**Kick-off memo: reusable orbital research craft**

Our research agency needs an uncrewed, reusable orbital spaceplane. Institutes want their experiments to spend weeks in weightlessness and then come home intact. We will build one craft a year. Only what is worth flying again has to return.

**Mission**
- Carry 600 kg of cargo as eight separate experiments of 75 kg, open to space in orbit if the user wants it.
- Stay up for two months. The electrical system is 28 V, with 2.4 kW on average over an orbit that is 40% dark; 500 W of it goes to the experiments.
- Shed 800 W of heat from cargo and avionics with coolant no warmer than 30 °C.

**Launch**
- At most 5,500 kg at lift-off and 9.1 m long.
- Stowed, it must fit a fairing of 3,300 mm clear diameter.
- The launcher's ring is fixed: 36 M8 bolts on a 1,944 mm circle, with a design line load of 93 N per mm of circumference. Accelerations reach 5 g.

**Return**
- In entry the nose and belly reach about 1,100 °C.
- It lands itself on a runway, at up to 3 m/s of sink.
- The returning part flies again. Damaged outer skin must be replaceable piece by piece, from outside.

**Ground work**
- A small crew with hand tools prepares the craft. They must be able to make it electrically safe from outside, and reach the avionics without taking the hull apart.

**Cost**
- Aim for 45 million euros a craft, launch excluded. At one a year, tooling and special forgings weigh heavily on that.

The choice of processes and suppliers is open. Please come back with a layout, the load cases behind it, and a plain list of what it does not yet achieve.

---

**What the brief asks, in numbers**

- Lift-off mass: 3,510 kg dry + 600 cargo + 740 main propellant + 50 hydrazine = 4,900 kg.
- Launcher ring: 93 × π × 1,944 = 568 kN if all of it is tension, or 15.8 kN a bolt.
- Touchdown: about 2,900 kg lands, four fifths of it on two main legs. Each gets ½ × 1,160 × 3² = 5.2 kJ.
- Energy: 2.4 kW for two months is about 3,500 kWh. Batteries would weigh many tonnes, so the craft needs sunlight.

**What comes home and what burns up**

1. **Two modules.** A single body would need room for 700 litres of tanks and eight panels of 2,440 by 1,150 beside the cargo, and would have to land it all. So a lifting body returns, and an expendable service module carries engine, tanks and solar wings.
2. **They part on two 25.4 rings.** Six M12 release nuts hold 45 kN each against 31 kN at launch. Two 25 shear pins take the side load.
3. **Cost shapes the expendable half.** It is mostly plate, rolled sheet and spun shells; its one special blank is a plain rolled ring.

**Keeping the stack short**

4. **Four tanks stand around the engine.** Two 352-litre spheres in line, behind the helium vessel and ahead of the engine, would end at 6,000 + 640 + 1,752 + 850 = 9,242, over the limit. Four tanks of 515 bore side by side end the stack at 8,200. At 30 bar their 4.76 titanium barrels carry 3 × 260 / 4.76 = 164 MPa.
5. **The launcher rim is turned from a rolled 7075-T6 ring,** with flanges 19 mm thick. Under an M8 washer 15.8 kN / 137 mm² = 115 MPa, against about 430 at yield.

**Power and heat**

6. **Two wings of four panels.** Eight panels of 600 W give 4.8 kW, or 2.9 kW averaged over the orbit. Three a side give 2.2 kW and fail. Cells on the drum would see about 1.5 m² of sun, some 0.3 kW.
7. **They fold like a concertina.** The stowed corner lies at √(986² + 1,220²) = 1,569 from the axis.
8. **The cargo door is also a radiator.** Its 0.89 m² sheds only about 380 W at 30 °C. A second plate folds out of it, which makes 2.6 m²: 0.9 × 5.67e-8 × 2.6 × 303⁴ = 1,120 W.

**A skin that grows**

9. **Separate silicon carbide shingles, 5 thick.** An ablative skin is used up in one flight. One ceramic skin 4 m long would grow 19 mm. The longest neighbouring shingles close their 4 mm seam by 751 × 4.5e-6 × 1,080 = 3.6. Behind the nose doors a 3 mm seam closes by 608 × 4.5e-6 × 1,080 = 2.95, so it must be widened to allow for tolerances.
10. **The cold hull lies 90 under the surface.** It is pressed phenolic (bakelite), 12 thick. Titanium blades hold the shingles through a foam filler and three foam mats. A flat belly lets the fillers there be cut from sheet, which saves moulds.

**Landing slowly**

11. **Parafoil and wheels.** With some 8 m² of planform and a lift coefficient of 0.6, the bare body would touch down at about 100 m/s. Under 270 m² of parafoil it is √(2 × 28,400 / (1.225 × 0.6 × 270)) = 17 m/s.
12. **Three legs fold into wells behind heat-shielded doors.** A 40 kN damper with 115 stroke takes about 4.2 kJ, and the tyre 1.2.

**What turns, and what turns it**

| Axis | Needs | Has |
|---|---|---|
| Wing, stepper and 160:1 strain-wave set | under 1 N·m to start 75 × 2.44² / 12 = 37 kg·m² gently | 60 N·m, on two 60-bore angular-contact bearings |
| Wing folds | hinge friction, to be measured, and two catches to lift with 7 N each | 0.4 N·m left when open, from two springs a fold |
| Engine gimbal | 25 N·m at 10 mm thrust offset | 240 N·m |
| Body flap, ball screw | 10 kPa × 0.6 m² × 0.35 m = 2.1 kN·m, estimated | 2.6 kN·m peak, 1.3 steady: it holds this load only briefly, or on its brake. The flap's duty in entry must be worked out, and a larger motor fitted if it asks for more |
| Cargo door | 900 N·m to squeeze its seals | 2,230 N·m near shut |
| Folding radiator | almost nothing in orbit; about 60 N·m if lifted level on the ground | 30 N·m, so ground tests need a counterweight |
| Parafoil winches | line pull, to be measured | 60 / 0.06 = 1,000 N |

Worm motors of 75 N·m let the legs down with gravity. 25 mm bolts lock them.

**Wires across moving joints**

- Wing current at 100 V crosses each fold along the hinge axis, where the cable twists instead of bending, and then a slip ring.
- The power unit makes 28 V. A pull-apart connector feeds the returning module, which has its own batteries.
- The main harness runs aft along both sides, through 80 mm holes in the bay bulkheads. Coolant hoses hang slack at the door's hinge.

**Making one a year**

- Decks, webs, end bulkheads and well walls: aluminium plate, routed, or cut by laser or plasma.
- Cones, adapter and tank domes: spun.
- Hull panels and bay bulkheads: phenolic pressed in shut moulds, so ribs and moulded holes taper.
- Nose cap, shingles, hinge shields and flaps: slip-cast and fired, then ground and drilled with diamond.
- Insulation: foam, pressed where curved and cut where flat.
- Brackets, shafts and housings: milled or turned.
- Bought: engine, thrusters, wheels, door and gimbal actuators, batteries, avionics, canopies, release devices, bearings and fasteners.

**Order of assembly**

1. Lay mats on the hull tub, screw on the standoffs, and mount the nose.
2. Bond in the bay bulkheads and cargo floor.
3. Build three gear wells on the bench and set them in; add keels and canopy deck.
4. Add the tail with its tank and flap actuators, then the shield blocks and hull sides.
5. Fit forward batteries, cargo door and crowns, then shingles, hinge shields and flaps.
6. Build the drum with its wing drives, then adapter, cone, engine, tanks and rim. Hang the wings.
7. Mate the modules on the shear pins, and draw up the separation bolts from outside.

**Check against the brief**

None of the changes demanded above or below is in the model that follows. All hold up its release except the turn limit, which is software and due before the first landing.

- 600 kg in eight lots: room and bolts provided; strength at 5 g to be tested. Each compartment holds only 64 litres, so 75 kg must be dense. Open to space: met, but the door must open to shed heat, so an experiment that wants cover needs its own lid.
- Two months: to be tested, with wheels, wing drives, slip rings and pump running in vacuum.
- 28 V: met on all three buses; the wings' strings make 100 V, which the power unit converts. 2.4 kW: **missed.** The wings give 2.9 kW when they face the sun, but the batteries charge through the power unit's 120 A output, so only 28 × 120 × 0.6 = 2.0 kW come through. It needs a larger one, of 2,400 / (28 × 0.6) = 143 A plus charging losses. Experiments: **missed** in part; a 600 W supply is aboard, but it has no outlets for them yet. Each compartment needs a fused one.
- 800 W of heat: **missed** for the experiments, the rest to be tested. The 1,120 W hold with both plates open, in shade and at 30 °C all over. What heat sun and Earth add to the plates has still to be worked out. No coolant line reaches the experiments yet; the loop needs a branch to each compartment, and its pump has to be sized for that.
- Mass: an estimated 4,900 of 5,500 kg as drawn; not shown until the weight of all these changes is known. Length: met, 8.2 of 9.1 m. Fairing: met, 3.14 of 3.3 m.
- Launcher bolts: met, 36 M8 on a 1,944 circle. Line load: to be tested. The rim has margin, but the stage cone's 6.35 flange sees 568 / 32 = 17.7 kN a bolt against an estimated limit of 18.6. That limit must be worked out properly, or the flange thickened.
- 5 g: to be tested; the stack has had no load test.
- 1,100 °C: **missed.** The ceramic skin stands it. The foam behind it does not, and titanium standoffs soften at their hot ends. I took foam for cost and easy moulding; a high-temperature fibre must replace it before any entry. The standoffs must be of nickel superalloy, nearly twice as heavy, and reshaped to take the skin's growth without yielding: today's blades give only lengthwise, and the shingles grow crosswise too. The phenolic hull is also weaker than a carbon laminate, so its strength at launch, parafoil opening and touchdown has to be calculated.
- Runway landing: to be tested. At 3 m/s of sink a main leg gets 5.2 kJ and can take 5.4, only while the parafoil still carries the weight. What new fibre, standoffs, coolant branches, longer cables and any larger flap motors add must stay under 2 × 5,400 / 3² × 2 / 0.8 − 2,900 = 100 kg, and is still to be added up.
- Reuse: **missed** until the foam behind the skin and the standoffs are replaced. Silicon carbide is also brittle, so every piece needs a proof load. Growth bends the standoffs past yield.
- Skin replaceable from outside: **missed** in part. Each shingle unscrews once its plugs are drilled out, but the nose cap is bolted from behind and the white upper covering is bonded on in large pieces. The cap's screws must be reached through plugged holes in its wall, with their nuts, springs, washers and insulators held captive, and the covering split into small panels that can be cut out and bonded anew one by one, which adds seams to seal.
- Safe from outside: met, three arming plugs in the base and one on the drum, reached behind the edge of the stowed wing. Avionics access: met for the forward units, under the screwed crown, and for the drum's power unit, behind a radiator on twelve screws; missed for the servo controller and the two drive boards aft, which need the parachute cover and parafoil out. They must move under that crown, on longer cables.
- One a year: to be shown by the first build.
- 45 million euros: not costed; prices must be gathered before release. Plate and spun shells, the flat belly, and bringing the dear avionics home serve it. Foam does too, but behind the hot skin a dearer fibre must replace it.

The craft tips sideways at about 0.5 g, and steers only by braking its main wheels. Both come from keeping the legs inside the hull, and stay open: the agency must say whether its runway allows them, and the brake control must limit turns by the speed over the ground: at touchdown in still air to well wider than 17² / (0.5 × 9.81) = 59 m, and in a tail wind to wider still. The parafoil's pull in a side wind has to be worked out too.

design.py (build123d, millimetres) builds the pieces and their assembly, and ends with product, the parts list, where each made piece names the folder of its shop programs. Its other words: bodies: what moves as one, the first standing still; joins: how the copies of a body hold; joints: a tree, each at 0 in the pose drawn; stops: copies that meet at the end of a range; loops: pins that close a linkage; couples: gears, screws, belts and cables; springs: their two ends; cables: drawn only; order: each copy with the way it comes from, and how far; show: about six seconds of the product at work; stands: false if it is held, hung or bolted down; yearly: how many are made in a year; spec: the ratings, loads, sizes and flows of such a product; drives: what moves each axis; tools: tool points with their payload; balances: it walks, flies, swims or balances. Part 1 of 7:

FILE: design.py
"""A lifting-body re-entry module on its service module, solar wings open.

Z runs up the stack from the nose tip, X along the wings and +Y toward the belly.
"""
import math
from collections import defaultdict
from contextlib import contextmanager
from functools import cache

from build123d import *


# ---------------------------------------------------------------- sizes: stock and fasteners
THICK_PLATE, PLATE, MID_PLATE, THIN_PLATE, SHEET = 25.4, 12.7, 9.53, 6.35, 4.76
PITCH = {3: 0.5, 4: 0.7, 5: 0.8, 6: 1, 8: 1.25, 10: 1.5, 12: 1.75, 16: 2, 20: 2.5}
CLEAR = {3: 3.4, 4: 4.5, 5: 5.5, 6: 6.6, 8: 9, 10: 11, 12: 13.5}
HEAD = {3: 5.5, 4: 7, 5: 8.5, 6: 10, 8: 13, 10: 16, 12: 18}  # ISO 4762
NUT = {6: (10, 5.2), 8: (13, 6.8), 10: (16, 8.4), 12: (18, 10.8)}  # ISO 4032: across flats, height
WASHER = {5: (5.3, 10, 1), 8: (8.4, 16, 1.6)}  # ISO 7089: bore, outside, thickness
KEY = {16: (5, 5, 25, 3, 2.3), 24: (8, 7, 32, 4, 3.3)}  # DIN 6885 A, by shaft: width, height, length, depth in the shaft and in the hub
SHOULDER = {10: (16, 7, 8, 13), 12: (18, 9, 10, 16), 20: (30, 14, 16, 22)}  # ISO 7379: head, its height, thread, its length
SEAT_PRESS = 0.03  # a bearing's outer ring in an N7 seat
SUNK = 0.3  # a countersunk head under its face
FOOT, FOOT_RIM = 8, 22  # mounting flange of the bought boxes
CLEVIS_PIN_Z, CLEVIS_GAP, CLEVIS_CHEEK, CLEVIS_FOOT, CLEVIS_WIDTH, CLEVIS_BOLT_Y = 40, 30, 10, 10, 32, 37
EYE_D, EYE_WIDTH, EYE_BORE, RAM_D, TUBE_D, CAN_D = 28, 29.6, 10.1, 25, 38, 46  # bought linear actuators
GIMBAL_JACK, GEAR_JACK, DOOR_JACK = (232, 70), (350, 100), (815, 570)  # pin to pin when drawn in, stroke
BOARD_L, BOARD_W, BOARD_T, BOARD_INSET, BOARD_LIFT = 160, 100, 1.6, 6, 10
BOARD_PLUGS = ((-68, 0), (-45, -40), (-15, -40), (15, -40), (45, -40), (0, 40))  # supply and bus, four bridges, inputs

# ---------------------------------------------------------------- sizes: re-entry module
# The section is a flat belly, a chine, a side, a shoulder, a flank and a crown. Angles are those of the
# outward normal, from the back toward +X; depths are measured inward from the outer surface.
CAP_Z, BAY_Z0, BAY_Z1, TAIL_Z = 414, 1900, 3200, 4500
BELLY_Y, BELLY_SLOPE, FLANK, SIDE = 380, 4.2, 35, 118
HULL_ROWS = (  # z, shoulder x, y and radius, chine radius, top y
    (CAP_Z, 490, -100, 170, 250, -561),
    (BAY_Z0, 560, -215, 260, 300, -750),
    (BAY_Z1, 600, -220, 340, 330, -830),
    (TAIL_Z, 690, -130, 430, 350, -860))
SHINGLE_T, RIB_DEPTH, RIB_T, MAT_DEPTHS, HULL_DEPTH, HULL_T = 5, 26, 4, (30, 50, 70, 90), 90, 12
BLACK_RISE, BLACK_LEAN, SILL_Y, CROWN_NOSE_Y, SEAM = 130, 100, -520, -345, 4  # where the white meets the black, and the crown the sides
GROOVES, GROOVE_WIDTH, GROOVE_DEPTH, CHUTE_STEP = {"fore": (930, 1010, 1740, 1820), "door": (3110,), "aft": (4080, 4190)}, 16, 12, 18
NOSE_WALL_Z, AFT_WALL_Z, FRAME_FLANGE = 440, TAIL_Z - HULL_DEPTH, 38
NOSE_WELL_T, MAIN_WELL_T, DOOR_LENGTH, SHIELD_T = 900, 3262, 640, 4200  # along the belly
CURVED_SEAMS = (380, NOSE_WELL_T - 1, NOSE_WELL_T + DOOR_LENGTH + 1, 1900, 2350, 2800, MAIN_WELL_T - 1, MAIN_WELL_T + DOOR_LENGTH + 1, SHIELD_T)
FLAT_HALF, KEEL_HALF, NOSE_WELL_HALF = 200, 146, 300
FLAT_ROWS = (CURVED_SEAMS[:2], (CURVED_SEAMS[2], 2120), (2120, 2690), (2690, CURVED_SEAMS[6]), (CURVED_SEAMS[6], SHIELD_T))
STANDOFF_H, STANDOFF_SIDE, STANDOFF_END, STANDOFF_BLADE, STANDOFF_INSET, STANDOFF_ROOM = 77, 16, 17, 2.5, 108, 52
SCREW_WELL_D, SCREW_WELL_DEPTH, SCREW_SEAT_D = 14, 6, 12  # the shingles' screws lie under cemented plugs
NOSE_SEAL_T, WELL_SEAL_T, WELL_SQUEEZE = 6, 15, 5
CAP_WALL, CAP_FULLNESS, CAP_CUT, CAP_CENTRE_Y, NOSE_LAYERS = 5, 2.3, 0.86, -40, (5.1, 70, 135)  # wall and layers
MOUNT_Z, LUG_DEPTH, LUG_T, LUG_HALF, LUG_DRAFT = 385, 70, 4, 24, 0.6
GRAPHITE_T, INSULATORS, NOSE_LEG_H, NOSE_LEG_W, SHIM_T = 1, (6, 6, 4), 58, 30, 0.91
NOSE_RING_H, NOSE_RING_W, NOSE_DOME_Z, NOSE_DOME_T, NOSE_DOME_R = 36, 36, 215, 3.04, 140
COLLAR_R0, COLLAR_R1, COLLAR_H, COLLAR_ANGLE = 570, 770, 170, 52
FIN_X, FIN_T, FIN_YS, FIN_H = 925, 50, (-340, 90), 350
THRUSTER_X, THRUSTER_YS, BASE_RING_R, BASE_BOLT_R = 780, (-230, -30), 540, 526
THRUSTER_CANT, SERVICE_PORT_X, SERVICE_PORT_YS = 20, 700, (130, 240)  # the ports in the base take the arming plugs and the drain valve
TANK_COVER_RS = 270, 335
VENT_X, VENT_Y, VENT_D, VENT_RIM, VENT_RIM_T, VENT_SPIGOT = 650, -130, 110, 20, 4, 6  # the hull breathes through its base, in the lee
FLAP_T, FLAP_HINGE_T, FLAP_HINGE_DEPTH, FLAP_LENGTH, FLAP_LIP, FLAP_X0, FLAP_HEIGHT, FLAP_RANGE = 5, 4536, 80, 700, 32, 6, 300, 20
FLAP_HINGE_XS, HORN_X, HORN_RISE, HORN_RAKE, FLAP_PIN_D, BALL_WIDTH, BUSH_D, BUSH_L = (250, 595), 450, 190, 70, 15, 16, 24, 13
FLAP_CROSS_RIBS = (20, 55, 12), (230, 55, 10), (450, 32, 4)  # aft of the hinge, height, thickness; the first two take the horn's load to the hinges
BUSH_BORE = FLAP_PIN_D + 0.04  # at 540 C the shaft has grown more than its ceramic bush
SHIELD_RIB_XS, SHIELD_RIB_OFFSET, COVE_Z, SHIELD_SEAL_T = (20, 360, 520, 700), 20, 4460, 6  # rows of standoffs, and the ribs beside them
ROD_SWING, ROD_SLOT, ROD_SEAL_R = (-3.7, 5.7), 47, 119  # a push rod rocks toward the belly by these angles, in a slot this wide
BRACKET_REACH, BRACKET_T, BRACKET_BUSH_L, TRUNNION_D, TRUNNION_COLLAR, TRUNNION_SEAT = 110, 19.05, 15, 20, 2, 16.5
BARREL_D, BARREL_BORE, BARREL_REAR, BARREL_FRONT, GUIDE_D, GUIDE_L, PUSH_ROD_D, PUSH_ROD_ZS = 100, 66, -135, 80, 68, 23, 45, (-20, 262)
MOTOR_CASE_D, MOTOR_CASE_REAR, STATOR_D, STATOR_Z, STATOR_L, ROTOR_BORE = 150, -255, 115, -192, 50, 72  # frameless 115 x 50
SCREW_D, SCREW_LEAD, SCREW_BEARING, BRAKE_D, BRAKE_L, BRAKE_BOLT_R, END_PLATE_T = 25, 5, (20, 47, 14), 128, 48, 56, 8
PIVOT_DEPTH, PIVOT_INSET, DOOR_SWING, WELL_DEPTH, DOOR_END_GAP, HEEL_GAP = 120, 110, 88, 542, 3.1, 8  # gear doors and wells
FRONT_WALL_T, FRONT_WALL_REBATE, FRONT_BOLT_EDGE, WELL_SIDE_SNIPE = THICK_PLATE, 32, 20, 56  # the wall that carries a leg
COAMING_DEPTH, BOND_LINE, COAMING_DRAFT = 200, 0.5, 0.7  # the tub's upstands, which the wells are bonded to
NOSE_LEG_DEPTH, MAIN_LEG_DEPTH, MAIN_LEG_X, LEG_SPLAY, LEG_REACH, LEG_ROOM = 250, 280, 461, 16, 55, 108  # the pivots lie at the front of the wells, and the main legs lean out
LEG_LENGTH, LEG_OFFSET, LEG_WIDTH, LEG_HEAD_T, LEG_TAIL, TYRE_D, TYRE_WIDTH, AXLE_D = 416, 65, 140, 60, 155, 330, 127, 25  # tyres 13 x 5.0-4
OLEO_D, OLEO_RAM_D, DAMPER_FLANGE, DAMPER_FLANGE_T, DAMPER_STROKE = 80, 60, 100, 14, 115  # stowed short, and let out once the leg is down
LEG_RISE, LEG_PAST, LEG_SHAFT_D, LEG_BUSH, LEG_DRIVE_D, LEG_MOTOR_W = 3, 8, 30, (34, 25), 25, 45  # stowed above level, and down past centre
STOP_PIN_D, STOP_PIN_END, STOP_PIN_H, GEAR_BLOCK_X, GEAR_BLOCK_DEPTH, GEAR_BLOCK_SIZE = 25, 20, 18, 446, 385, (50, 210)
LOCK_D, LOCK_L, LOCK_STROKE, LOCK_BITE = 25, 55, 25, 22  # the bolt that locks a leg down
SILL_WIDTH, SILL_GAP, SILL_HINGE_OUT, ARCH_GAP, DOOR_EAR, DOOR_ANCHOR, DOOR_JACK_S, LATCH_STROKE = 190, 13, 18, 18, 400, 650, 110, 16  # cargo door
SEAL_H, SEAL_WIDTH, SEAL_INSET = 17.5, 9.5, 116  # soft sponge, which the door squeezes by 26% with 28 kPa
FOLDER_INSET, FOLDER_GAP, FOLDER_EDGE, FOLDER_ARM_SS, FOLDER_ARM, FOLDER_PAD = 239, 34, 175, (435, 1130), 200, (24, 60, 6)  # the radiator that folds out of the door
FOLDER_MOTOR_D, FOLDER_MOTOR_L, FOLDER_PILOT, FOLDER_SHAFT_D, FOLDER_REACH, FOLDER_WALL = 52, 150, 25, 16, 34, 12
ARCH_T, ARCH_SEAL_H, ARCH_SQUEEZE, DOOR_LIP_DEPTH, RAIL_LIP = 12, 12, 3.4, 30, 39
STRIP_ZS, STRIP_HOLES = {"fore": (500, 1520), "aft": (3270, 4370)}, {"fore": (-480, -160, 160, 480), "aft": (-480, 0, 480)}  # the crowns' fastenings
STRIP_UNDER, STRIP_OVER, STRIP_HOLE_X, PLUG_D, PLUG_L = 40, 26, 14, 18, 20
FLOOR_Y, FLOOR_HALVES, LOCKER_Z0, LOCKER_PITCH, LOCKER_HALF, LOCKER_TOP_Y = 330, (395, 545), 2185, 245, 390, -400
CARGO_XS, CARGO_SPAN, CARGO_HEIGHTS, LOCKER_BOLT_XS = (-325, -65, 65, 325), 140, (250, 450, 650), (-260, -130, 130, 260)  # M8 patterns for the cargo
CHUTE_DECK_Y, CHUTE_DECK_HALF, CHUTE_WALL_X, CHUTE_WALL_Y = -300, 700, 398, -560
BRIDLE_HALF, BRIDLE_WIDTH, BRIDLE_FOOT, BRIDLE_GAP, BRIDLE_CHEEK, BRIDLE_PIN_Z, BRIDLE_BLOCK_T = 65, 60, 14, 34, 16, 40, 60  # the lugs that the craft hangs from
FORE_BRIDLE_Y, FORE_BRIDLE_Z, AFT_BRIDLE_X, AFT_BRIDLE_Y, BRIDLE_NOTCH_ZS, PATCH_Z, PATCH = -400, 1790, 650, -450, (3242, 3266), 1630, (80, 80, 14)
BRIDLE_D, TROUGH_Y, TROUGH_DEPTH, TROUGH_FLOORS, BRIDLE_COVER_T = 12, -436, 45, (7, 20), 26  # the fore bridles lie outboard of the sills, under strips that they tear out
CLEAT_HALF, CLEAT_LENGTH, CLEAT_T, BELLY_CLEAT_XS, SIDE_CLEAT_RISES, FLANK_CLEAT_Y, DECK_CLEAT_X, SPLICE_YS = 60, 56, 40, (140, 450), (200, 390), -444, 620, (-650, 400)  # the tail's joint
COVER_THRUSTER_X, COVER_THRUSTER_Z, COVER_RAM_D, COVER_RAM_H, COVER_SOCKET_DEPTH = 508, 3380, 25, 270, 8
KEEL_X, KEEL_TOP_YS, KEEL_CABLE_HOLE, AFT_KEEL_HOLE, FLOOR_BEAM_X = 320, (-280, -540), (-330, 1520), (-200, 3600), 90
TRUNK_X, TRUNK_Y = 565, -50  # the harness runs along both sides
WINCH_AXIS, WINCH_D, WINCH_L, WINCH_SHAFT_D = 115, 120, 110, 24
ENTRY_BATTERY, SERVO_UNIT, COMPUTER, SMALL_UNIT = (340, 240, 190), (300, 260, 130), (220, 160, 140), (150, 110, 100)
PARAFOIL, DROGUE, CARGO_UNIT = (720, 980, 320), (160, 620, 200), (220, 150, 180)

# ---------------------------------------------------------------- sizes: service module
SEPARATION_Z, DRUM_Z0, DRUM_Z1, STAGE_Z, RIM_Z, NOZZLE_Z = 4600, 4760, 6000, 7360, 7770, 8200
DRUM_R, CONE_FOOT_R, STAGE_R, STAGE_WALL_R, RIM_TOP_R, RIM_MOUTH_R = 597, 725, 1090, 1050, 995, 940
CONE_BAND, CONE_TOP_BAND, SPIN_R = 110, 170, 13  # straight bands at the cone's ends; corner radius of the spun shells
DECK_R, DRUM_OPEN, DRUM_SEAM = DRUM_R - SHEET, 41, 179.9  # each shell of the drum runs between these angles from the back
RADIATOR_X, RADIATOR_Y, RADIATOR_LIP, RADIATOR_BEND = 380, -625, 150, 8
HATCH_D, HATCH_T = 100, 3.04
MATING_R0, MATING_R1, LIP_R0, LIP_R1, SEPARATION_R, PUSHER_R, SHEAR_PIN_D, RING_SPIN_R = 365, 560, 420, 466, 530, 390, 25, 20
THRUST_CONE_R, THRUST_CONE_H, THRUST_CONE_LAP, HELIUM_R = 583, 316, 80, 285
ADAPTER_R, ADAPTER_BOLT_R, CONE_MOUTH_R, CONE_BOLT_R, STAGE_BOLT_R = 535, 574, 410, 568, 1079
RIM_WALL, RIM_FLANGE, RIM_FILLET, RIM_CHAMFER, LAUNCHER_BOLT_R = MID_PLATE, 19, 10, 0.5, 972
DRUM_RING_R, DRUM_RING_T = 525, THICK_PLATE
STRUT_R, STRUT_D, STRUT_WALL, STRAP_RS, STRAP_HALF = 530, 50, 3, (360, 1020), 45  # the struts and seam straps under the tank plate
WEB_X, WEB_Y, WEB_TONGUE_Y, SHEAR_TOP = 470, 350, 226, 5500
POST_Y, POST_ZS, POST_LENGTH, POST_D, POST_FOOT_D = 290, (5130, 5900), 270, 44, 84
TRACKERS = ((230, 5400, 0), (60, 5100, 145))  # y and z on the +X web, and where each looks, from +Y toward aft
TRACKER_RISE, TRACKER_LENGTH, TRACKER_D = 270, 190, 130
TANK_BORE, TANK_WALL, TANK_BARREL, TANK_CIRCLE, TANK_RING_R, TANK_RING_Z, PORT_D = 515, SHEET, 500, 660, 300, 25, 30
TANK_R = TANK_BORE / 2 + TANK_WALL  # 164 MPa in the barrel at 30 bar
HUB_R, HUB_BOLT_R, HUB_HOLE_R = 340, 315, 280
POD_ANGLES, POD_WIDTH, POD_R0, POD_R1, POD_DROP = (-70, 0, 70), 260, 945, 1062, 310
GIMBAL_Z, GIMBAL_R, GIMBAL_BORE, GIMBAL_T, GIMBAL_ARM, GIMBAL_RANGE = 7740, 180, 201, 30, 150, 10
ENGINE_HEAD_Z, NOZZLE_D = -290, 320
WHEEL_D, WHEEL_H = 310, 110  # reaction wheels
SERVICE_BATTERY, POWER_UNIT = (440, 240, 230), (420, 300, 190)
CABLE_HOLE, WEB_HOLE, ROOF_HOLE = 70, 36, 50

# ---------------------------------------------------------------- sizes: wings
WING_Z, ROOT_X, FOLD_X, FOLD_PITCH, PANELS, CHORD = 5640, 830, 1240, 1190, 4, 2440
FOLD_GAP, FOLD_OFFSET, HINGE_Y = 40, 18, 570
CORE_T, SKIN_T, CELL_T, CELL_MARGIN = 20, 0.91, 0.4, 25
LEAF_LENGTH, LEAF_WIDTH, KNUCKLE, KNUCKLE_WIDTH, LEAF_RELIEF, FOLD_PIN_D, PULLEY_D = 100, 62, 8.2, 12, 12, 8, 29
SPRING_WIRE, SPRING_R, SPRING_TURNS, SPRING_PITCH, SPRING_LEG, SPRING_FREE = 2, 11, 16, 2.15, 15, 90
CATCH_T, CATCH_HALF, CATCH_XS, TOOTH_XS, TOOTH_HALF, TOOTH_H, CROSS_PIN_YS = 0.76, 23, (-44, 19), (2, 8), 14, 1.6, (-22, 0, 22)
SPOOL_D, SPOOL_NECK_D, SPOOL_BORE, SPOOL_CONE = 50, 28, 12, (10, 8, 3)  # the folded panels rest on each other's spools: cone radii and height
YOKE_ARM, YOKE_HUB, YOKE_NECK, YOKE_TAIL, ROOT_PIN_D, DAMPER_D = 46, 70, 62, 45, 12, 48
FORK_LENGTH, FORK_WIDTH, FORK_HEIGHT, FORK_BASE, FORK_NOSE = 80, 110, 56, 22, 22
DRIVE_D, DRIVE_FLANGE_D, DRIVE_BOLT_R, DRIVE_REAR, DRIVE_FRONT = 130, 190, 82, -28, 150
WING_BEARING, WING_BEARING_ZS = (60, 95, 18), (30, 132)  # 7012
WING_NUT = (55, 75, 11)  # KM11
SHAFT_START, SHAFT_END, SHAFT_COLLAR_D = 10, ROOT_X - FORK_LENGTH - WEB_X, 70
WAVE_D, WAVE_W, WAVE_PITCH_D, WAVE_BOLT_R, WAVE_OUT_R, WAVE_DEPTH, WAVE_RATIO = 85, 10, 63.5, 37.5, 15, 21.8, 160  # cup set 25
STEPPER_SIDE, STEPPER_HOLES, STEPPER_PILOT, MOTOR_PLATE_T, MOTOR_SPIGOT = 56.4, 47.14, 38.1, 6, 2  # NEMA 23
SLIP_RING_Z, SLIP_RING_L, POT_L = DRIVE_FRONT, 70, 24

# ---------------------------------------------------------------- drawing aids
UP = (Align.CENTER, Align.CENTER, Align.MIN)
DOWN = (Align.CENTER, Align.CENTER, Align.MAX)
FLIP = Rot(180, 0, 0)
X, Y, Z = Vector(1, 0, 0), Vector(0, 1, 0), Vector(0, 0, 1)


def sin(degrees):
    return math.sin(math.radians(degrees))


def cos(degrees):
    return math.cos(math.radians(degrees))


def frame(origin, z=Z, x=None):
    return Location(Plane(origin, x_dir=x, z_dir=z))


def toward(place, way=Z):
    """A direction of that place, in the frame that it stands in."""
    return (place * Pos(way)).position - place.position


def point(place, x=0, y=0, z=0):
    return (place * Pos(x, y, z)).position


def circle(radius, count, z=0, start=0):
    return [Rot(0, 0, start + 360 * k / count) * Pos(radius, 0, z) for k in range(count)]


def grid(xs, ys, z=0):
    return [Pos(x, y, z) for x in xs for y in ys]


def both(size):
    return -size, size


def on(place, spots, then=Location()):
    return [place * spot * then for spot in spots]


def radial(angle, radius, z):
    """A spot on a cylinder round the stack, facing outward; angles run from the back toward +X."""
    return frame((radius * sin(angle), -radius * cos(angle), z), (sin(angle), -cos(angle), 0), (cos(angle), sin(angle), 0))


def outline(corners, plane=Plane.XY):
    """A face through corners (u, v), or (u, v, radius) where one is rounded."""
    runs = []
    for before, corner, after in zip([corners[-1], *corners], corners, [*corners[1:], corners[0]]):
        at = Vector(*corner[:2])
        if len(corner) < 3 or not corner[2]:
            runs.append([at])
            continue
        back, ahead = (Vector(*before[:2]) - at).normalized(), (Vector(*after[:2]) - at).normalized()
        half = math.acos(back.dot(ahead)) / 2
        reach, sag = corner[2] / math.tan(half), corner[2] / math.sin(half) - corner[2]
        runs.append([at + back * reach, at + (back + ahead).normalized() * sag, at + ahead * reach])
    edges = []
    for run, following in zip(runs, [*runs[1:], runs[0]]):
        if len(run) == 3:
            edges.append(Edge.make_three_point_arc(*run))
        if (following[0] - run[-1]).length > 1e-6:
            edges.append(Edge.make_line(run[-1], following[0]))
    return plane * Face(Wire(edges))


def symmetric(half):
    """The corners of an outline whose +u half is given."""
    return [*half, *((-u, *rest) for u, *rest in reversed(half) if u)]


def wall(path, thickness, radius):
    """The section of a sheet that lies on the right of path, bent to that inside radius."""
    ways = [(Vector(*b) - Vector(*a)).normalized() for a, b in zip(path, path[1:])]
    near, far = [], []
    for at, before, after in zip(path, [ways[0], *ways], [*ways, ways[-1]]):
        turn = before.cross(after).Z
        out = Vector(*at) + (before + after).cross(Z) * (thickness / (1 + before.dot(after)))
        radii = (0, 0) if abs(turn) < 1e-9 else (radius, radius + thickness) if turn > 0 else (radius + thickness, radius)
        near.append((*at, radii[0]))
        far.append((out.X, out.Y, radii[1]))
    return near + far[::-1]


def turn(corners, mode=Mode.ADD):
    """Revolves a section of (radius, z) about Z."""
    revolve(outline(corners, Plane.XZ), Axis.Z, mode=mode)


def pad(corners, start, end, plane=Plane.XY, mode=Mode.ADD):
    """Extrudes an outline from start to end along the plane's normal."""
    extrude(outline(corners, plane.offset(start)), end - start, dir=plane.z_dir, mode=mode)


def rod(spot, diameter, start, end):
    return spot * Solid.make_cylinder(diameter / 2, end - start, Plane.XY.offset(start))


def bore(spots, diameter, depth, above=1):
    """Plain holes into the face that each spot stands on."""
    add([rod(spot, diameter, -depth, above) for spot in spots], mode=Mode.SUBTRACT)


def tap(spots, size, depth, above=1):
    """Tapped holes, with the tap drill's run-out under the thread."""
    pitch = PITCH[size]
    add([rod(spot, size, -depth, above) + rod(spot, size - pitch, -depth - 2 * pitch, 0) for spot in spots], mode=Mode.SUBTRACT)


def sink(spots, size, depth):
    """Clearance holes, countersunk so that an ISO 10642 head lies SUNK under the face."""
    hole, rim = CLEAR[size] / 2, 1.12 * size + SUNK
    add([rod(spot, CLEAR[size], -depth, 0) + spot * Solid.make_cone(hole, rim + 1, rim + 1 - hole, Plane.XY.offset(hole - rim)) for spot in spots], mode=Mode.SUBTRACT)


def female(spots, size, depth, pitch=None):
    return [{"male": False, "d": size, "pitch": pitch or PITCH[size], "from": point(spot), "to": point(spot, z=-depth)} for spot in spots]


def male(size, z0, z1, pitch=None):
    return [{"male": True, "d": size, "pitch": pitch or PITCH[size], "from": [0, 0, z0], "to": [0, 0, z1]}]


def feet(size):
    """The four screw holes in the flange of a bought box."""
    return grid(both(size[0] / 2 + FOOT_RIM / 2), both(size[1] / 2 - FOOT_RIM))


def socket(size, k=0):
    """The mouth of a box's socket; they stand in a row on its lid."""
    return Pos(-size[0] / 2 + 30 + 36 * k, 0, size[2] + 14)


JACK_SOCKETS = [frame((-CAN_D / 2, y, 55), Y * y) for y in both(CAN_D / 2 + 9)]
CLEVIS_FEET = grid([0], both(CLEVIS_BOLT_Y))
BOARD_FEET = grid(both(BOARD_L / 2 - BOARD_INSET), both(BOARD_W / 2 - BOARD_INSET))


# ---------------------------------------------------------------- standard parts and common units
@cache
def make_screw(size, length):
    """ISO 4762."""
    with BuildPart() as screw:
        Cylinder(HEAD[size] / 2, size, align=UP)
        Cylinder(size / 2, length, align=DOWN)
        with BuildSketch(Plane.XY.offset(size)):
            RegularPolygon(0.4 * size, 6, major_radius=False)
        extrude(amount=-size / 2, mode=Mode.SUBTRACT)
    return screw.part


@cache
def make_sunk_screw(size, length):
    """ISO 10642."""
    with BuildPart() as screw:
        turn([(0, 0), (1.12 * size, 0), (size / 2, -0.62 * size), (size / 2, -length), (0, -length)])
        with BuildSketch():
            RegularPolygon(0.3 * size, 6, major_radius=False)
        extrude(amount=-0.4 * size, mode=Mode.SUBTRACT)
    return screw.part


@cache
def make_button_screw(size, length):
    """ISO 7380."""
    with BuildPart() as screw:
        turn([(0, 0.55 * size), (0.35 * size, 0.55 * size), (0.875 * size, 0.08 * size), (0.875 * size, 0), (size / 2, 0), (size / 2, -length), (0, -length)])
        with BuildSketch(Plane.XY.offset(0.55 * size)):
            RegularPolygon(0.3 * size, 6, major_radius=False)
        extrude(amount=-0.3 * size, mode=Mode.SUBTRACT)
    return screw.part


@cache
def make_set_screw(size, length):
    """ISO 4026."""
    with BuildPart() as screw:
        turn([(0, 0), (size / 2, 0), (size / 2, 0.2 * size - length), (0.3 * size, -length), (0, -length)])
        with BuildSketch():
            RegularPolygon(size / 4, 6, major_radius=False)
        extrude(amount=-size / 2, mode=Mode.SUBTRACT)
    return screw.part


@cache
def make_shoulder_screw(diameter, length):
    """ISO 7379."""
    head, height, thread, tail = SHOULDER[diameter]
    with BuildPart() as screw:
        Cylinder(head / 2, height, align=UP)
        Cylinder(diameter / 2 - 0.02, length, align=DOWN)
        Cylinder(thread / 2, length + tail, align=DOWN)
        with BuildSketch(Plane.XY.offset(height)):
            RegularPolygon(diameter / 4, 6, major_radius=False)
        extrude(amount=-height / 2, mode=Mode.SUBTRACT)
    return screw.part


@cache
def make_nut(size):
    """ISO 4032."""
    with BuildPart() as nut:
        with BuildSketch():
            RegularPolygon(NUT[size][0] / 2, 6, major_radius=False)
            Circle(size / 2, mode=Mode.SUBTRACT)
        extrude(amount=NUT[size][1])
    return nut.part


def make_washer(size):
    return sleeve(*WASHER[size])


@cache
def make_key(shaft):
    """Along Z from the origin, in its place on the +X side of the shaft."""
    width, height, length, depth, _ = KEY[shaft]
    with BuildPart() as key:
        with BuildSketch(Plane.YZ.offset(shaft / 2 - depth)):
            with Locations((0, length / 2)):
                SlotOverall(length, width, rotation=90)
        extrude(amount=height)
    return key.part


def keyway(shaft, z0, z1):
    """Through a hub, on its +X side."""
    half, top = KEY[shaft][0] / 2, shaft / 2 + KEY[shaft][4]
    pad([(0, -half), (top, -half), (top, half), (0, half)], z0, z1, mode=Mode.SUBTRACT)


@cache
def make_cable_bush(hole):
    """Lines a hole in a plate, with rounded lips."""
    r = hole / 2 - 0.05
    with BuildPart() as bush:
        turn([(r - 2, 2, 1), (r + 4, 2), (r + 4, 0), (r, 0), (r, -PLATE - 1), (r - 2, -PLATE - 1, 1)])
    return bush.part


@cache
def make_heat_pad():
    """Leads the bridges' heat into the plate that carries the board."""
    with BuildPart() as block:
        with Locations((0, -20, 0)):
            Box(110, 12, BOARD_LIFT, align=UP)
    return block.part


@cache
def sleeve(inside, outside, length):
    with BuildPart() as ring:
        Cylinder(outside / 2, length, align=UP)
        if inside:
            Hole(inside / 2)
    return ring.part


@cache
def bearing_ring(size, outer):
    """One ring of a ball bearing; the balls are drawn with the inner one."""
    inside, outside, width = size
    mid, ball = (inside + outside) / 4, (outside - inside) / 7
    with BuildPart() as ring:
        turn([(inside / 2, 0), (mid - 0.6 * ball, 0), (mid - 0.6 * ball, width), (inside / 2, width)] if not outer else
             [(mid + 0.6 * ball, 0), (outside / 2, 0), (outside / 2, width), (mid + 0.6 * ball, width)])
        race = ball + 0.02 * outer
        turn([(mid - race, width / 2 - race), (mid + race, width / 2 - race, race), (mid + race, width / 2 + race, race), (mid - race, width / 2 + race)],
             Mode.SUBTRACT if outer else Mode.ADD)
    return ring.part


@cache
def unit_box(size, sockets=2):
    """An electronics case or battery on a flange, with keyed round sockets on its lid."""
    with BuildPart() as box:
        Box(*size, align=UP)
        chamfer(box.edges().group_by(Axis.Z)[-1], 5)
        Box(size[0] + 2 * FOOT_RIM, size[1], FOOT, align=UP)
        bore(on(Pos(0, 0, FOOT), feet(size)), CLEAR[6], FOOT)
        add([rod(socket(size, k), 26, -15, 0) for k in range(sockets)])
    return box.part


@cache
def jack_case(jack):
    """A linear actuator's eye, gearbox, tube and motor; the rod leaves along +Z, the motor lies at -X."""
    length = jack[0] - 40
    with BuildPart() as case:
        Cylinder(EYE_D / 2, EYE_WIDTH, rotation=(90, 0, 0))
        Box(EYE_D - 4, EYE_WIDTH, 36, align=UP)
        with BuildSketch(Plane.XY.offset(35)):
            with Locations((-CAN_D / 2, 0)):
                SlotCenterToCenter(CAN_D, CAN_D + 2)
        extrude(amount=40)
        add([*(rod(mouth, 14, -10, 0) for mouth in JACK_SOCKETS), rod(Location(), TUBE_D, 70, length), rod(Pos(-CAN_D, 0, 0), CAN_D, 70, 165)])
        bore([Pos(0, 0, length)], RAM_D + 0.1, length - 60)
        Cylinder(EYE_BORE / 2, 2 * EYE_WIDTH, rotation=(90, 0, 0), mode=Mode.SUBTRACT)
    return case.part


@cache
def jack_rod(jack):
    """Its rod, with the eye at the origin."""
    with BuildPart() as ram:
        Cylinder(EYE_D / 2, EYE_WIDTH, rotation=(90, 0, 0))
        Cylinder(RAM_D / 2, jack[0] - 60, align=DOWN)
        Cylinder(EYE_BORE / 2, 2 * EYE_WIDTH, rotation=(90, 0, 0), mode=Mode.SUBTRACT)
    return ram.part


@cache
def make_clevis():
    """Takes an actuator's eye on a shoulder screw."""
    inner, outer, top = CLEVIS_GAP / 2, CLEVIS_GAP / 2 + CLEVIS_CHEEK, CLEVIS_PIN_Z + 14
    with BuildPart() as clevis:
        pad(symmetric([(CLEVIS_BOLT_Y + 10, 0), (CLEVIS_BOLT_Y + 10, CLEVIS_FOOT, 1), (outer, CLEVIS_FOOT, 6), (outer, top, 3), (inner, top, 1), (inner, CLEVIS_FOOT, 6)]),
            *both(CLEVIS_WIDTH / 2), Plane.YZ)
        bore(on(Pos(0, 0, CLEVIS_FOOT), CLEVIS_FEET), CLEAR[6], CLEVIS_FOOT, 4)
        bore([frame((0, outer, CLEVIS_PIN_Z), Y)], 10, CLEVIS_CHEEK + 1)
        bore([frame((0, -outer, CLEVIS_PIN_Z), -Y)], 8, CLEVIS_CHEEK + 1)
    return clevis.part


@cache
def make_drive_board():
    """Four motor bridges and their controller."""
    with BuildPart() as board:
        with BuildSketch():
            RectangleRounded(BOARD_L, BOARD_W, 3)
            with Locations(BOARD_FEET):
                Circle(1.6, mode=Mode.SUBTRACT)
        extrude(amount=BOARD_T)
    return board.part


@cache
def make_board_spacer():
    with BuildPart() as spacer:
        with BuildSketch():
            RegularPolygon(2.75, 6, major_radius=False)
        extrude(amount=BOARD_LIFT)
        Cylinder(1.5, 6, align=DOWN)
        bore([Pos(0, 0, BOARD_LIFT)], 3, 7)
    return spacer.part


# ---------------------------------------------------------------- service module: where things stand
WEBS = [Rot(0, 0, half_turn) * frame((WEB_X, 0, 0), X, Y) for half_turn in (0, 180)]  # outer faces: u along Y, v along the stack
WEB_INSIDE = Pos(0, 0, -PLATE) * FLIP
DECK_TOP, DECK_UNDER = DRUM_Z0 + PLATE, DRUM_Z1 - PLATE
WEB_BOLTS = (-210, -70, 70, 210)
WEB_BOLT_SPOTS = grid(both(WEB_X - PLATE / 2), WEB_BOLTS)
SHEAR_BOLTS = (4830, 5010, 5230, 5450)
SHELL_BOLTS = range(45, 180, 10)
RADIATOR_BOLTS = range(-300, 301, 120)
RING_MIDS = (DECK_TOP + DRUM_RING_T / 2, DECK_UNDER - DRUM_RING_T / 2)  # 2.5 screw diameters from the ends of the drum's sheets
POSTS = grid(both(POST_Y), POST_ZS)
POST_FEET = circle(POST_FOOT_D / 2 - 9, 3, start=90)
TRACKER_SEATS = [Pos(y, z, 0) * Rot(0, 0, look) for y, z, look in TRACKERS]
TRACKER_FEET = grid(both(20), both(54))
SAFE_PLUG_SEAT = Pos(150, 5000, -PLATE - FOOT)  # on the -X web
WHEEL_FEET = circle(WHEEL_D / 2 + 12, 4, start=45)
WEB_WHEELS = [Pos(side * -188, 5370, 0) * WEB_INSIDE for side in (1, -1)]
WEB_BOARD = Pos(200, 5720, 0) * WEB_INSIDE
SHEAR_WHEEL, SHEAR_POWER = frame((0, PLATE / 2, 5290), Y, X), frame((0, -PLATE / 2, 5270), -Y, X)
DECK_WHEEL = Pos(0, 0, DECK_UNDER) * FLIP
SERVICE_BATTERIES = [Pos(0, y, DECK_TOP) for y in both(300)]
DECK_CABLE_HOLES = grid(both(300), [-200])
HELIUM_FEET = circle(180, 4)
DRIVE_SEAT, WEB_CABLE_HOLE = Pos(0, WING_Z, 0), Pos(125, WING_Z - 45, 0)
RADIATOR_FACE = frame((0, RADIATOR_Y - SHEET, 0), -Y, X)
TORQUER_SEAT, TORQUER_FEET = Pos(-270, 5560, 0), grid(both(36), both(210))
SUN_SEATS, SUN_FEET = [Pos(65, 5780, 0), Pos(-295, 4950, 0)], grid(both(40), [0])
HATCH_SEAT, HATCH_FEET = Pos(-105, 4970, 0), circle(HATCH_D / 2 - 8, 4, start=45)
STAGE_TOP = STAGE_Z + PLATE
QUARTERS = [Rot(0, 0, 90 * k) for k in range(4)]
TANK_BOLTS = circle(TANK_RING_R - 16, 8, start=22.5)
CONE_TOP_BOLTS, RIM_BOLTS = circle(STAGE_BOLT_R, 16, start=11.25), circle(STAGE_BOLT_R, 32, start=180 / 32)
HUB_BOLTS = circle(HUB_BOLT_R, 8, start=22.5)
PODS = [Rot(0, 0, angle - 90) for angle in POD_ANGLES]
POD_FEET, POD_TOP = grid([RIM_MOUTH_R + 18], both(60)), RIM_Z - SHEET
POD_FACE = frame((POD_R1 + SHEET, 0, RIM_Z - POD_DROP / 2), X, Y)
CLUSTER_FEET = grid(both(95), both(105))
SEPARATION_NUTS, SHEAR_PINS = circle(SEPARATION_R, 6), circle(SEPARATION_R, 2, start=90)
PUSHERS, UMBILICAL = circle(PUSHER_R, 3, start=30), Pos(PUSHER_R, 0, 0)
ADAPTER_BOLTS, CONE_BOLTS = circle(ADAPTER_BOLT_R, 12, start=10) + circle(ADAPTER_BOLT_R, 12, start=20), circle(CONE_BOLT_R, 36)
PLATE_SEAMS = [Rot(0, 0, 45) * quarter for quarter in QUARTERS]
STRUT_ZS = DRUM_Z1 + THIN_PLATE + SHEET + PLATE, STAGE_Z - PLATE
STRUT_FEET, STRAP_FEET = grid([STRUT_R + 9], both(42)), grid(range(STRAP_RS[0] + 30, STRAP_RS[1], 200), both(STRAP_HALF - 20))
STRUT_BOLTS, STRAP_BOLTS = ([seam * foot for seam in PLATE_SEAMS for foot in spots] for spots in (STRUT_FEET, STRAP_FEET))
LAUNCHER_BOLTS = circle(LAUNCHER_BOLT_R, 36)  # the launcher's separation ring lies on the rim's aft face and leaves straight aft: 36 x M8 with washers on a 1,944 circle
PAIR_FEET = grid([0], both(34))
HUB_TOP = STAGE_TOP + PLATE
GIMBAL_POST_FEET = (-90, 0, 90)
ENGINE_CABLE_HOLES, PLATE_CABLE_HOLES = grid(both(110), both(200)), grid([700], both(520))
PITCH_CLEVISES = Pos(0, GIMBAL_ARM, HUB_TOP) * Rot(0, 0, 90), Pos(0, GIMBAL_ARM - 15, -GIMBAL_T / 2) * FLIP * Rot(0, 0, 90)
YAW_CLEVISES = Pos(GIMBAL_ARM + 5, 0, -GIMBAL_T / 2) * FLIP, frame((68, 0, ENGINE_HEAD_Z - 25), X, Z)


def deck_plan(z, thickness):
    """A disc inside the drum, with a square tab toward the back for the radiator."""
    with BuildPart() as disc:
        with BuildSketch(Plane.XY.offset(z)) as plan:
            Circle(DECK_R)
            add(outline(symmetric([(RADIATOR_X - 0.5, RADIATOR_Y, RADIATOR_BEND + 2), (RADIATOR_X - 0.5, 0)])))
            fillet(plan.vertices().filter_by_position(Axis.Y, RADIATOR_Y + 20, -1), 7)
        extrude(amount=thickness)
    return disc.part


def deck_blank(z, bolts):
    top = Pos(0, 0, z + PLATE)
    with BuildPart() as deck:
        add(deck_plan(z, PLATE))
        bore(on(top, DECK_CABLE_HOLES), CABLE_HOLE, PLATE)
        bore(on(top, WEB_BOLT_SPOTS), CLEAR[6], PLATE)
        bore(on(top, bolts), CLEAR[8], PLATE)
    return deck.part


def drum_ring(z, bolts):
    """An end frame of the drum. The shells are screwed to its edge, and the screws of the cone or the adapter reach it through the deck.
    At launch 91 kN m put up to 9.4 kN on a shell's screw, whose hole bears 16 kN and tears out at 26.."""
    with BuildPart() as ring:
        add(deck_plan(z - DRUM_RING_T / 2, DRUM_RING_T))
        bore([top := Pos(0, 0, z + DRUM_RING_T / 2)], 2 * DRUM_RING_R, DRUM_RING_T)
        bore(on(top, bolts), 8, DRUM_RING_T)
        tap([radial(side * angle, DECK_R, z) for angle in SHELL_BOLTS for side in (1, -1)] + [frame((x, RADIATOR_Y, z), -Y) for x in RADIATOR_BOLTS], 10, 23)
    return ring.part


@cache
def make_lower_drum_ring():
    return drum_ring(RING_MIDS[0], ADAPTER_BOLTS)


@cache
def make_upper_drum_ring():
    return drum_ring(RING_MIDS[1], CONE_BOLTS + STRUT_BOLTS)


@cache
def make_lower_deck():
    with BuildPart() as deck:
        add(deck_blank(DRUM_Z0, ADAPTER_BOLTS))
        bore([seat * foot for seat in SERVICE_BATTERIES for foot in feet(SERVICE_BATTERY)], 6, PLATE)
    return deck.part


@cache
def make_upper_deck():
    with BuildPart() as deck:
        add(deck_blank(DECK_UNDER, CONE_BOLTS + STRUT_BOLTS))
        bore(on(DECK_WHEEL, WHEEL_FEET) + on(Pos(0, 0, DRUM_Z1), HELIUM_FEET), 6, PLATE)
    return deck.part


def web(side):
    """An upright plate in the drum that carries a wing drive, its hold-down posts and a reaction wheel."""
    low, high = DECK_TOP + DRUM_RING_T + 0.5, DECK_UNDER - DRUM_RING_T - 0.5  # its corners clear the drum's rings
    with BuildPart() as plate:
        pad(symmetric([(WEB_TONGUE_Y, DECK_TOP), (WEB_TONGUE_Y, low, 7), (WEB_Y, low), (WEB_Y, high), (WEB_TONGUE_Y, high, 7), (WEB_TONGUE_Y, DECK_UNDER)]), -PLATE, 0)
        bore([DRIVE_SEAT], DRIVE_D + 0.5, PLATE)
        bore([WEB_CABLE_HOLE], WEB_HOLE, PLATE)
        bore(on(DRIVE_SEAT, circle(DRIVE_BOLT_R, 6)), 8, PLATE)
        bore([post * foot for post in POSTS for foot in POST_FEET] + on(WEB_WHEELS[side], WHEEL_FEET), 6, PLATE)
        bore(on(WEB_BOARD, BOARD_FEET), 3, PLATE)
        bore(grid([0], SHEAR_BOLTS), CLEAR[6], PLATE)
        if side == 0:
            bore([seat * foot for seat in TRACKER_SEATS for foot in TRACKER_FEET], 6, PLATE)
            bore(TRACKER_SEATS, 30, PLATE)
        else:
            bore([face := SAFE_PLUG_SEAT * Pos(0, 0, FOOT + PLATE)], 42, PLATE)
            bore(on(face, PAIR_FEET), 5, PLATE)
        tap([frame((u, v, -PLATE / 2), way) for u in WEB_BOLTS for v, way in ((DECK_TOP, -Y), (DECK_UNDER, Y))], 6, 16)
    return plate.part


@cache
def make_tracker_web():
    return web(0)


@cache
def make_plain_web():
    return web(1)


@cache
def make_shear_web():
    """Ties the two webs together."""
    with BuildPart() as plate:
        pad(symmetric([(WEB_X - PLATE, DECK_TOP), (WEB_X - PLATE, SHEAR_TOP)]), *both(PLATE / 2), Plane.XZ)
        bore(on(SHEAR_WHEEL, WHEEL_FEET) + on(SHEAR_POWER, feet(POWER_UNIT)), 6, PLATE)
        tap([frame((side * (WEB_X - PLATE), 0, z), X * side) for z in SHEAR_BOLTS for side in (1, -1)], 6, 16)
    return plate.part


def shell_windows(side):
    """Openings in a drum shell, as first and last angle and lowest and highest z."""
    def round_about(y, z, size):
        first, last = (90 + math.degrees(math.asin((y + way * size / 2) / DRUM_R)) for way in (-1, 1))
        return round(first - 0.8), round(last + 0.8), z - size / 2 - 5, z + size / 2 + 5
    posts = [round_about(y, z, POST_D + 4) for y in both(POST_Y) for z in POST_ZS]
    others = [round_about(y, z, TRACKER_D) for y, z, _ in TRACKERS] if side > 0 else [round_about(-SAFE_PLUG_SEAT.position.X, SAFE_PLUG_SEAT.position.Y, 60)]
    return [round_about(0, WING_Z, DRIVE_D + 30), *posts, *others]


def drum_shell(side):
    def sector(first, last, r0, r1, z0, z1):
        return Solid.revolve(Rot(0, 0, first - 90) * outline([(r0, z0), (r1, z0), (r1, z1), (r0, z1)], Plane.XZ), last - first, Axis.Z)
    with BuildPart() as shell:
        add(sector(DRUM_OPEN, DRUM_SEAM, DECK_R, DRUM_R, DRUM_Z0, DRUM_Z1))
        add([sector(first, last, DECK_R - 5, DRUM_R + 5, z0, z1) for first, last, z0, z1 in shell_windows(side)], mode=Mode.SUBTRACT)
        bore([radial(angle, DRUM_R, z) for angle in SHELL_BOLTS for z in RING_MIDS], CLEAR[10], 2 * SHEET)
        if side < 0:
            mirror(about=Plane.YZ, mode=Mode.REPLACE)
    return shell.part


@cache
def make_tracker_shell():
    return drum_shell(1)


@cache
def make_plain_shell():
    return drum_shell(-1)

@cache
def make_radiator():
    """The flat panel that closes the back of the drum."""
    path = [(-RADIATOR_X, RADIATOR_Y + RADIATOR_LIP), (-RADIATOR_X, RADIATOR_Y), (RADIATOR_X, RADIATOR_Y), (RADIATOR_X, RADIATOR_Y + RADIATOR_LIP)]
    with BuildPart() as panel:
        pad(wall(path, SHEET, RADIATOR_BEND), DRUM_Z0, DRUM_Z1)
        bore(on(RADIATOR_FACE, grid(RADIATOR_BOLTS, RING_MIDS)), CLEAR[10], SHEET)
        bore(on(RADIATOR_FACE, on(TORQUER_SEAT, TORQUER_FEET) + on(HATCH_SEAT, HATCH_FEET) + [seat * foot for seat in SUN_SEATS for foot in SUN_FEET]), 4, SHEET)
        bore(on(RADIATOR_FACE, [TORQUER_SEAT, *SUN_SEATS]), 14, SHEET)
        bore([RADIATOR_FACE * HATCH_SEAT], 25, SHEET)  # for a borescope
    return panel.part


@cache
def make_inspection_cover():
    with BuildPart() as cover:
        Cylinder(HATCH_D / 2, HATCH_T, align=UP)
        bore(on(Pos(0, 0, HATCH_T), HATCH_FEET), CLEAR[4], HATCH_T)
    return cover.part


ADAPTER_Z = SEPARATION_Z + THICK_PLATE + MID_PLATE
ADAPTER_H, CONE_H, RIM_H = DRUM_Z0 - ADAPTER_Z, STAGE_Z - DRUM_Z1 - THIN_PLATE, RIM_Z - STAGE_TOP - RIM_WALL
ADAPTER_PATH = [(LIP_R0, 0), (LIP_R1, 0), (ADAPTER_R, ADAPTER_H), (DECK_R, ADAPTER_H)]
CONE_PATH = [(CONE_MOUTH_R, 0), (CONE_FOOT_R, 0), (CONE_FOOT_R, CONE_BAND), (STAGE_WALL_R, CONE_H - CONE_TOP_BAND), (STAGE_WALL_R, CONE_H), (STAGE_R, CONE_H)]
RIM_PATH = [(RIM_MOUTH_R, 0), (RIM_TOP_R, 0), (STAGE_WALL_R, RIM_H), (STAGE_R, RIM_H)]
RIM_SEAT = Pos(0, 0, RIM_Z - RIM_WALL) * FLIP
CONE_FLARE = (STAGE_WALL_R - CONE_FOOT_R) / (CONE_H - CONE_BAND - CONE_TOP_BAND)
THRUST_CONE_PATH = [(CONE_MOUTH_R, 0), (THRUST_CONE_R, 0),
                    *((CONE_FOOT_R + CONE_FLARE * (z + SHEET - CONE_BAND) - (SHEET + 0.05) * math.hypot(1, CONE_FLARE), z) for z in (THRUST_CONE_H, THRUST_CONE_H + THRUST_CONE_LAP))]


@cache
def make_separation_ring():
    """One is welded to each module, and they mate at z = 0. The 31 kN on a bolt at launch bend it with 89 MPa.."""
    back = Pos(0, 0, THICK_PLATE)
    with BuildPart() as ring:
        Cylinder(MATING_R1, THICK_PLATE, align=UP)
        Hole(MATING_R0)
        bore(on(back, SEPARATION_NUTS + PUSHERS + BASE_BOLTS), 14, THICK_PLATE)  # a key reaches the base ring's screws through the last
        bore(on(back, [*SHEAR_PINS, UMBILICAL]), SHEAR_PIN_D, THICK_PLATE)
        tap([back * seat * foot for seat in [*SEPARATION_NUTS, *PUSHERS, UMBILICAL] for foot in PAIR_FEET], 5, 14)
    return ring.part


@cache
def make_shear_pin():
    """Pressed into the service module's ring. Its taper leads the modules together, and it takes the side load off the bolts.."""
    tight, free = SHEAR_PIN_D / 2 + 0.03, SHEAR_PIN_D / 2 - 0.1
    with BuildPart() as pin:
        turn([(0, -20), (free - 4, -20), (free, -6), (free, 0), (tight, 1), (tight, THICK_PLATE), (16, THICK_PLATE), (16, THICK_PLATE + 4), (0, THICK_PLATE + 4)])
    return pin.part


@cache
def make_adapter():
    """Leads from the separation ring to the drum."""
    with BuildPart() as ring:
        turn(wall(ADAPTER_PATH, MID_PLATE, RING_SPIN_R))
        bore(on(Pos(0, 0, ADAPTER_H), ADAPTER_BOLTS), CLEAR[8], MID_PLATE)
    return ring.part


@cache
def make_thrust_cone():
    """Bonded inside the stage cone. It takes the launch load from the drum's edge straight to the cone's wall, past the flat flange.."""
    with BuildPart() as cone:
        turn(wall(THRUST_CONE_PATH, SHEET, SPIN_R))
        bore(CONE_BOLTS + STRUT_BOLTS, CLEAR[8], SHEET)
        bore(WEB_BOLT_SPOTS, 14, SHEET)
    return cone.part


@cache
def make_stage_cone():
    with BuildPart() as cone:
        turn(wall(CONE_PATH, THIN_PLATE, SPIN_R))
        bore(CONE_BOLTS + STRUT_BOLTS + on(Pos(0, 0, CONE_H), RIM_BOLTS), CLEAR[8], THIN_PLATE)
        bore(WEB_BOLT_SPOTS, 14, THIN_PLATE)
        bore(on(Pos(0, 0, CONE_H), CONE_TOP_BOLTS), CLEAR[6], THIN_PLATE)
    return cone.part


def rim_profiles():
    """The inside and the outside of the rim's section, each from the launcher's flange to the stage's, with their edges broken."""
    lean, ledge, step, edge = (STAGE_WALL_R - RIM_TOP_R) / RIM_H, RIM_FLANGE - RIM_WALL, RIM_H - RIM_FLANGE, RIM_CHAMFER
    skin = RIM_TOP_R + RIM_WALL * math.hypot(1, lean)
    inside = [(RIM_MOUTH_R + edge, -RIM_WALL), (RIM_MOUTH_R, edge - RIM_WALL), (RIM_MOUTH_R, ledge - edge), (RIM_MOUTH_R + edge, ledge),
              (RIM_TOP_R + lean * ledge, ledge, RIM_FILLET), (STAGE_WALL_R, RIM_H, RIM_FILLET)]
    outside = [(skin - lean * RIM_WALL - edge, -RIM_WALL), (skin + lean * (edge - RIM_WALL), edge - RIM_WALL), (skin + lean * step, step, RIM_FILLET),
               (STAGE_R - edge, step), (STAGE_R, step + edge), (STAGE_R, RIM_H - edge), (STAGE_R - edge, RIM_H)]
    return inside, outside


def pod_recess(pod):
    """The corners of the recess in the launcher's flange that a pod bracket is let into."""
    half, inner = POD_WIDTH / 2 + 1, RIM_MOUTH_R - 30
    return [tuple(point(RIM_SEAT.inverse() * pod, r, u))[:2] for r, u in ((inner, -half), (STAGE_R, -half), (STAGE_R, half), (inner, half))]


@cache
def make_stage_rim():
    """Turned from a rolled ring, and drawn mouth down. The whole stack stands on it at launch, with up to 93 N on each mm of its girth. Both flanges take washers ISO 7089."""
    stack, (inside, outside) = RIM_SEAT.inverse(), rim_profiles()
    with BuildPart() as rim:
        turn(inside + outside[::-1])
        for pod in PODS:
            pad(pod_recess(pod), -RIM_WALL, SHEET - RIM_WALL, mode=Mode.SUBTRACT)
        bore(on(stack * Pos(0, 0, STAGE_TOP + RIM_FLANGE), RIM_BOLTS), CLEAR[8], RIM_FLANGE)
        bore(on(stack * Pos(0, 0, RIM_Z), LAUNCHER_BOLTS), CLEAR[8], RIM_FLANGE)
        bore([stack * Pos(0, 0, RIM_Z) * pod * foot for pod in PODS for foot in POD_FEET], CLEAR[5], RIM_FLANGE)
        bore([stack * pod * POD_FACE * Pos(0, 0, -30) for pod in PODS], 24, 45)
    return rim.part


@cache
def make_tank_plate():
    """A quarter of the cross plate, round one tank."""
    def mine(spots):
        return [spot for spot in spots if spot.position.X > abs(spot.position.Y)]
    with BuildPart() as plate:
        with BuildSketch():
            Circle(STAGE_R)
            Circle(HUB_HOLE_R, mode=Mode.SUBTRACT)
            add(outline([(0.5, 0), (2 * STAGE_R, -2 * STAGE_R), (2 * STAGE_R, 2 * STAGE_R)]), mode=Mode.INTERSECT)
            with Locations((TANK_CIRCLE, 0)):
                Circle(TANK_R + 4, mode=Mode.SUBTRACT)
            with Locations(PLATE_CABLE_HOLES):
                Circle(CABLE_HOLE / 2, mode=Mode.SUBTRACT)
        extrude(amount=-PLATE, dir=Z)
        bore(mine(CONE_TOP_BOLTS), 6, PLATE)
        bore(mine(RIM_BOLTS), CLEAR[8], PLATE)
        bore(mine(HUB_BOLTS + STRAP_BOLTS) + on(Pos(TANK_CIRCLE, 0, 0), TANK_BOLTS), 8, PLATE)
    return plate.part


@cache
def make_seam_strap():
    """Splices two quarters of the cross plate from below."""
    (inner, outer), half = STRAP_RS, STRAP_HALF
    with BuildPart() as strap:
        pad([(inner, -half, 10), (outer, -half, 10), (outer, half, 10), (inner, half, 10)], -PLATE, 0)
        bore(STRAP_FEET, CLEAR[8], PLATE)
    return strap.part


@cache
def make_tank_strut():
    """Four of them prop the cross plate on the drum's ring, between the tanks. With full tanks the plate then rings at 30 Hz, and sags 1.5 at 5 g.."""
    return sleeve(STRUT_D - 2 * STRUT_WALL, STRUT_D, STRUT_ZS[1] - STRUT_ZS[0])


@cache
def make_strut_foot():
    inner, outer, half = STRUT_R - STRUT_D / 2 - 5, STRUT_R + STRUT_D / 2 + 5, STRUT_FEET[1].position.Y + 14
    with BuildPart() as foot:
        pad([(inner, -half, 10), (outer - 8, -half, 8), (outer, -STRUT_D / 2, 10), (outer, STRUT_D / 2, 10), (outer - 8, half, 8), (inner, half, 10)], -PLATE, 0)
        bore(STRUT_FEET, CLEAR[8], PLATE)
    return foot.part


@cache
def make_engine_plate():
    """Joins the four quarters and carries the gimbal."""
    with BuildPart() as plate:
        Cylinder(HUB_R, PLATE, align=DOWN)
        bore(HUB_BOLTS + grid(both(GIMBAL_R + 3.3 + PLATE / 2), GIMBAL_POST_FEET), CLEAR[8], PLATE)
        bore(on(Pos(0, 0, -HUB_TOP) * PITCH_CLEVISES[0], CLEVIS_FEET), 6, PLATE)
        pad(symmetric([(133, -133, 55), (133, 133, 55)]), -PLATE, 0, mode=Mode.SUBTRACT)  # clears the injector head with both axes at their ends
        bore(ENGINE_CABLE_HOLES, CABLE_HOLE, PLATE)
    return plate.part


@cache
def make_tank_dome():
    """Pole at the origin, open toward +Z."""
    inside = TANK_BORE / 2
    with BuildPart() as dome:
        with BuildSketch(Plane.XZ):
            with Locations((0, inside)):
                Circle(TANK_R)
                Circle(inside, mode=Mode.SUBTRACT)
            add(outline([(PORT_D / 2, -10), (2 * TANK_R, -10), (2 * TANK_R, inside), (PORT_D / 2, inside)]), mode=Mode.INTERSECT)
        revolve(axis=Axis.Z)
    return dome.part


@cache
def make_tank_barrel():
    return sleeve(TANK_BORE, 2 * TANK_R, TANK_BARREL)


@cache
def make_tank_ring():
    with BuildPart() as ring:
        Cylinder(TANK_RING_R, THIN_PLATE, align=UP)
        Hole(TANK_R + 0.1)
        with Locations(TANK_BOLTS):
            Hole(CLEAR[8] / 2)
    return ring.part


@cache
def make_tank_port():
    """A stub at each pole for the gas and feed lines."""
    with BuildPart() as port:
        turn([(5, -5), (PORT_D / 2 - 0.6, -5), (PORT_D / 2 - 0.1, -4.5), (PORT_D / 2 - 0.1, 0), (20, 0), (20, 4), (8, 4, 1), (8, 17), (7, 18), (5, 18)])
    return port.part


@cache
def make_fill_valve():
    with BuildPart() as valve:
        turn([(0, 0), (7, 0), (7, 8), (11, 8), (11, 24), (8, 24), (8, 32), (0, 32)])
    return valve.part


@cache
def make_propellant_trap():
    """Stands on the inner end of an outlet. Its screens hold liquid there in weightlessness, and its vanes draw more to it.."""
    with BuildPart() as trap:
        turn([(0, 0), (14, 0), (14, 8), (100, 26), (100, 120), (0, 120)])
        for plane in (Plane.XZ, Plane.YZ):
            pad(symmetric([(95, 26), (160, 60), (210, 115)]), -0.5, 0.5, plane)
        bore([FLIP], 10, 60)
    return trap.part


@cache
def make_tank_bladder():
    """Holds the hydrazine apart from the gas, which squeezes it out through the neck, from 24 bar down to 7. Drawn with its 50 l.."""
    with BuildPart() as bladder:
        with Locations((0, 0, 240)):
            Sphere(230)
        Cylinder(14, 20, align=UP)
        with Locations((0, 0, 240)):
            Sphere(228, mode=Mode.SUBTRACT)
        bore([FLIP], 10, 30)
    return bladder.part


HELIUM_TOP = 2 * HELIUM_R + 70


@cache
def make_helium_vessel():
    with BuildPart() as vessel:
        with Locations((0, 0, HELIUM_R + 40)):
            Sphere(HELIUM_R)
        turn([(150, 0), (195, 0), (195, FOOT), (160, FOOT), (160, 110), (150, 110)])
        add(rod(Location(), 30, HELIUM_TOP - 40, HELIUM_TOP))
        bore(on(Pos(0, 0, FOOT), HELIUM_FEET), CLEAR[6], FOOT)
    return vessel.part


@cache
def make_pod_bracket():
    """Hangs over the rim and carries a thruster cluster or the antenna."""
    with BuildPart() as bracket:
        pad(wall([(POD_R1, RIM_Z - POD_DROP), (POD_R1, POD_TOP), (POD_R0, POD_TOP)], SHEET, RADIATOR_BEND), *both(POD_WIDTH / 2), Plane.XZ)
        bore(on(Pos(0, 0, RIM_Z), POD_FEET), 5, SHEET)
        bore([Pos(LAUNCHER_BOLT_R, 0, RIM_Z)], CLEAR[8], SHEET)
        bore(on(POD_FACE, CLUSTER_FEET), 5, SHEET)
        bore([POD_FACE], 24, SHEET)
    return bracket.part
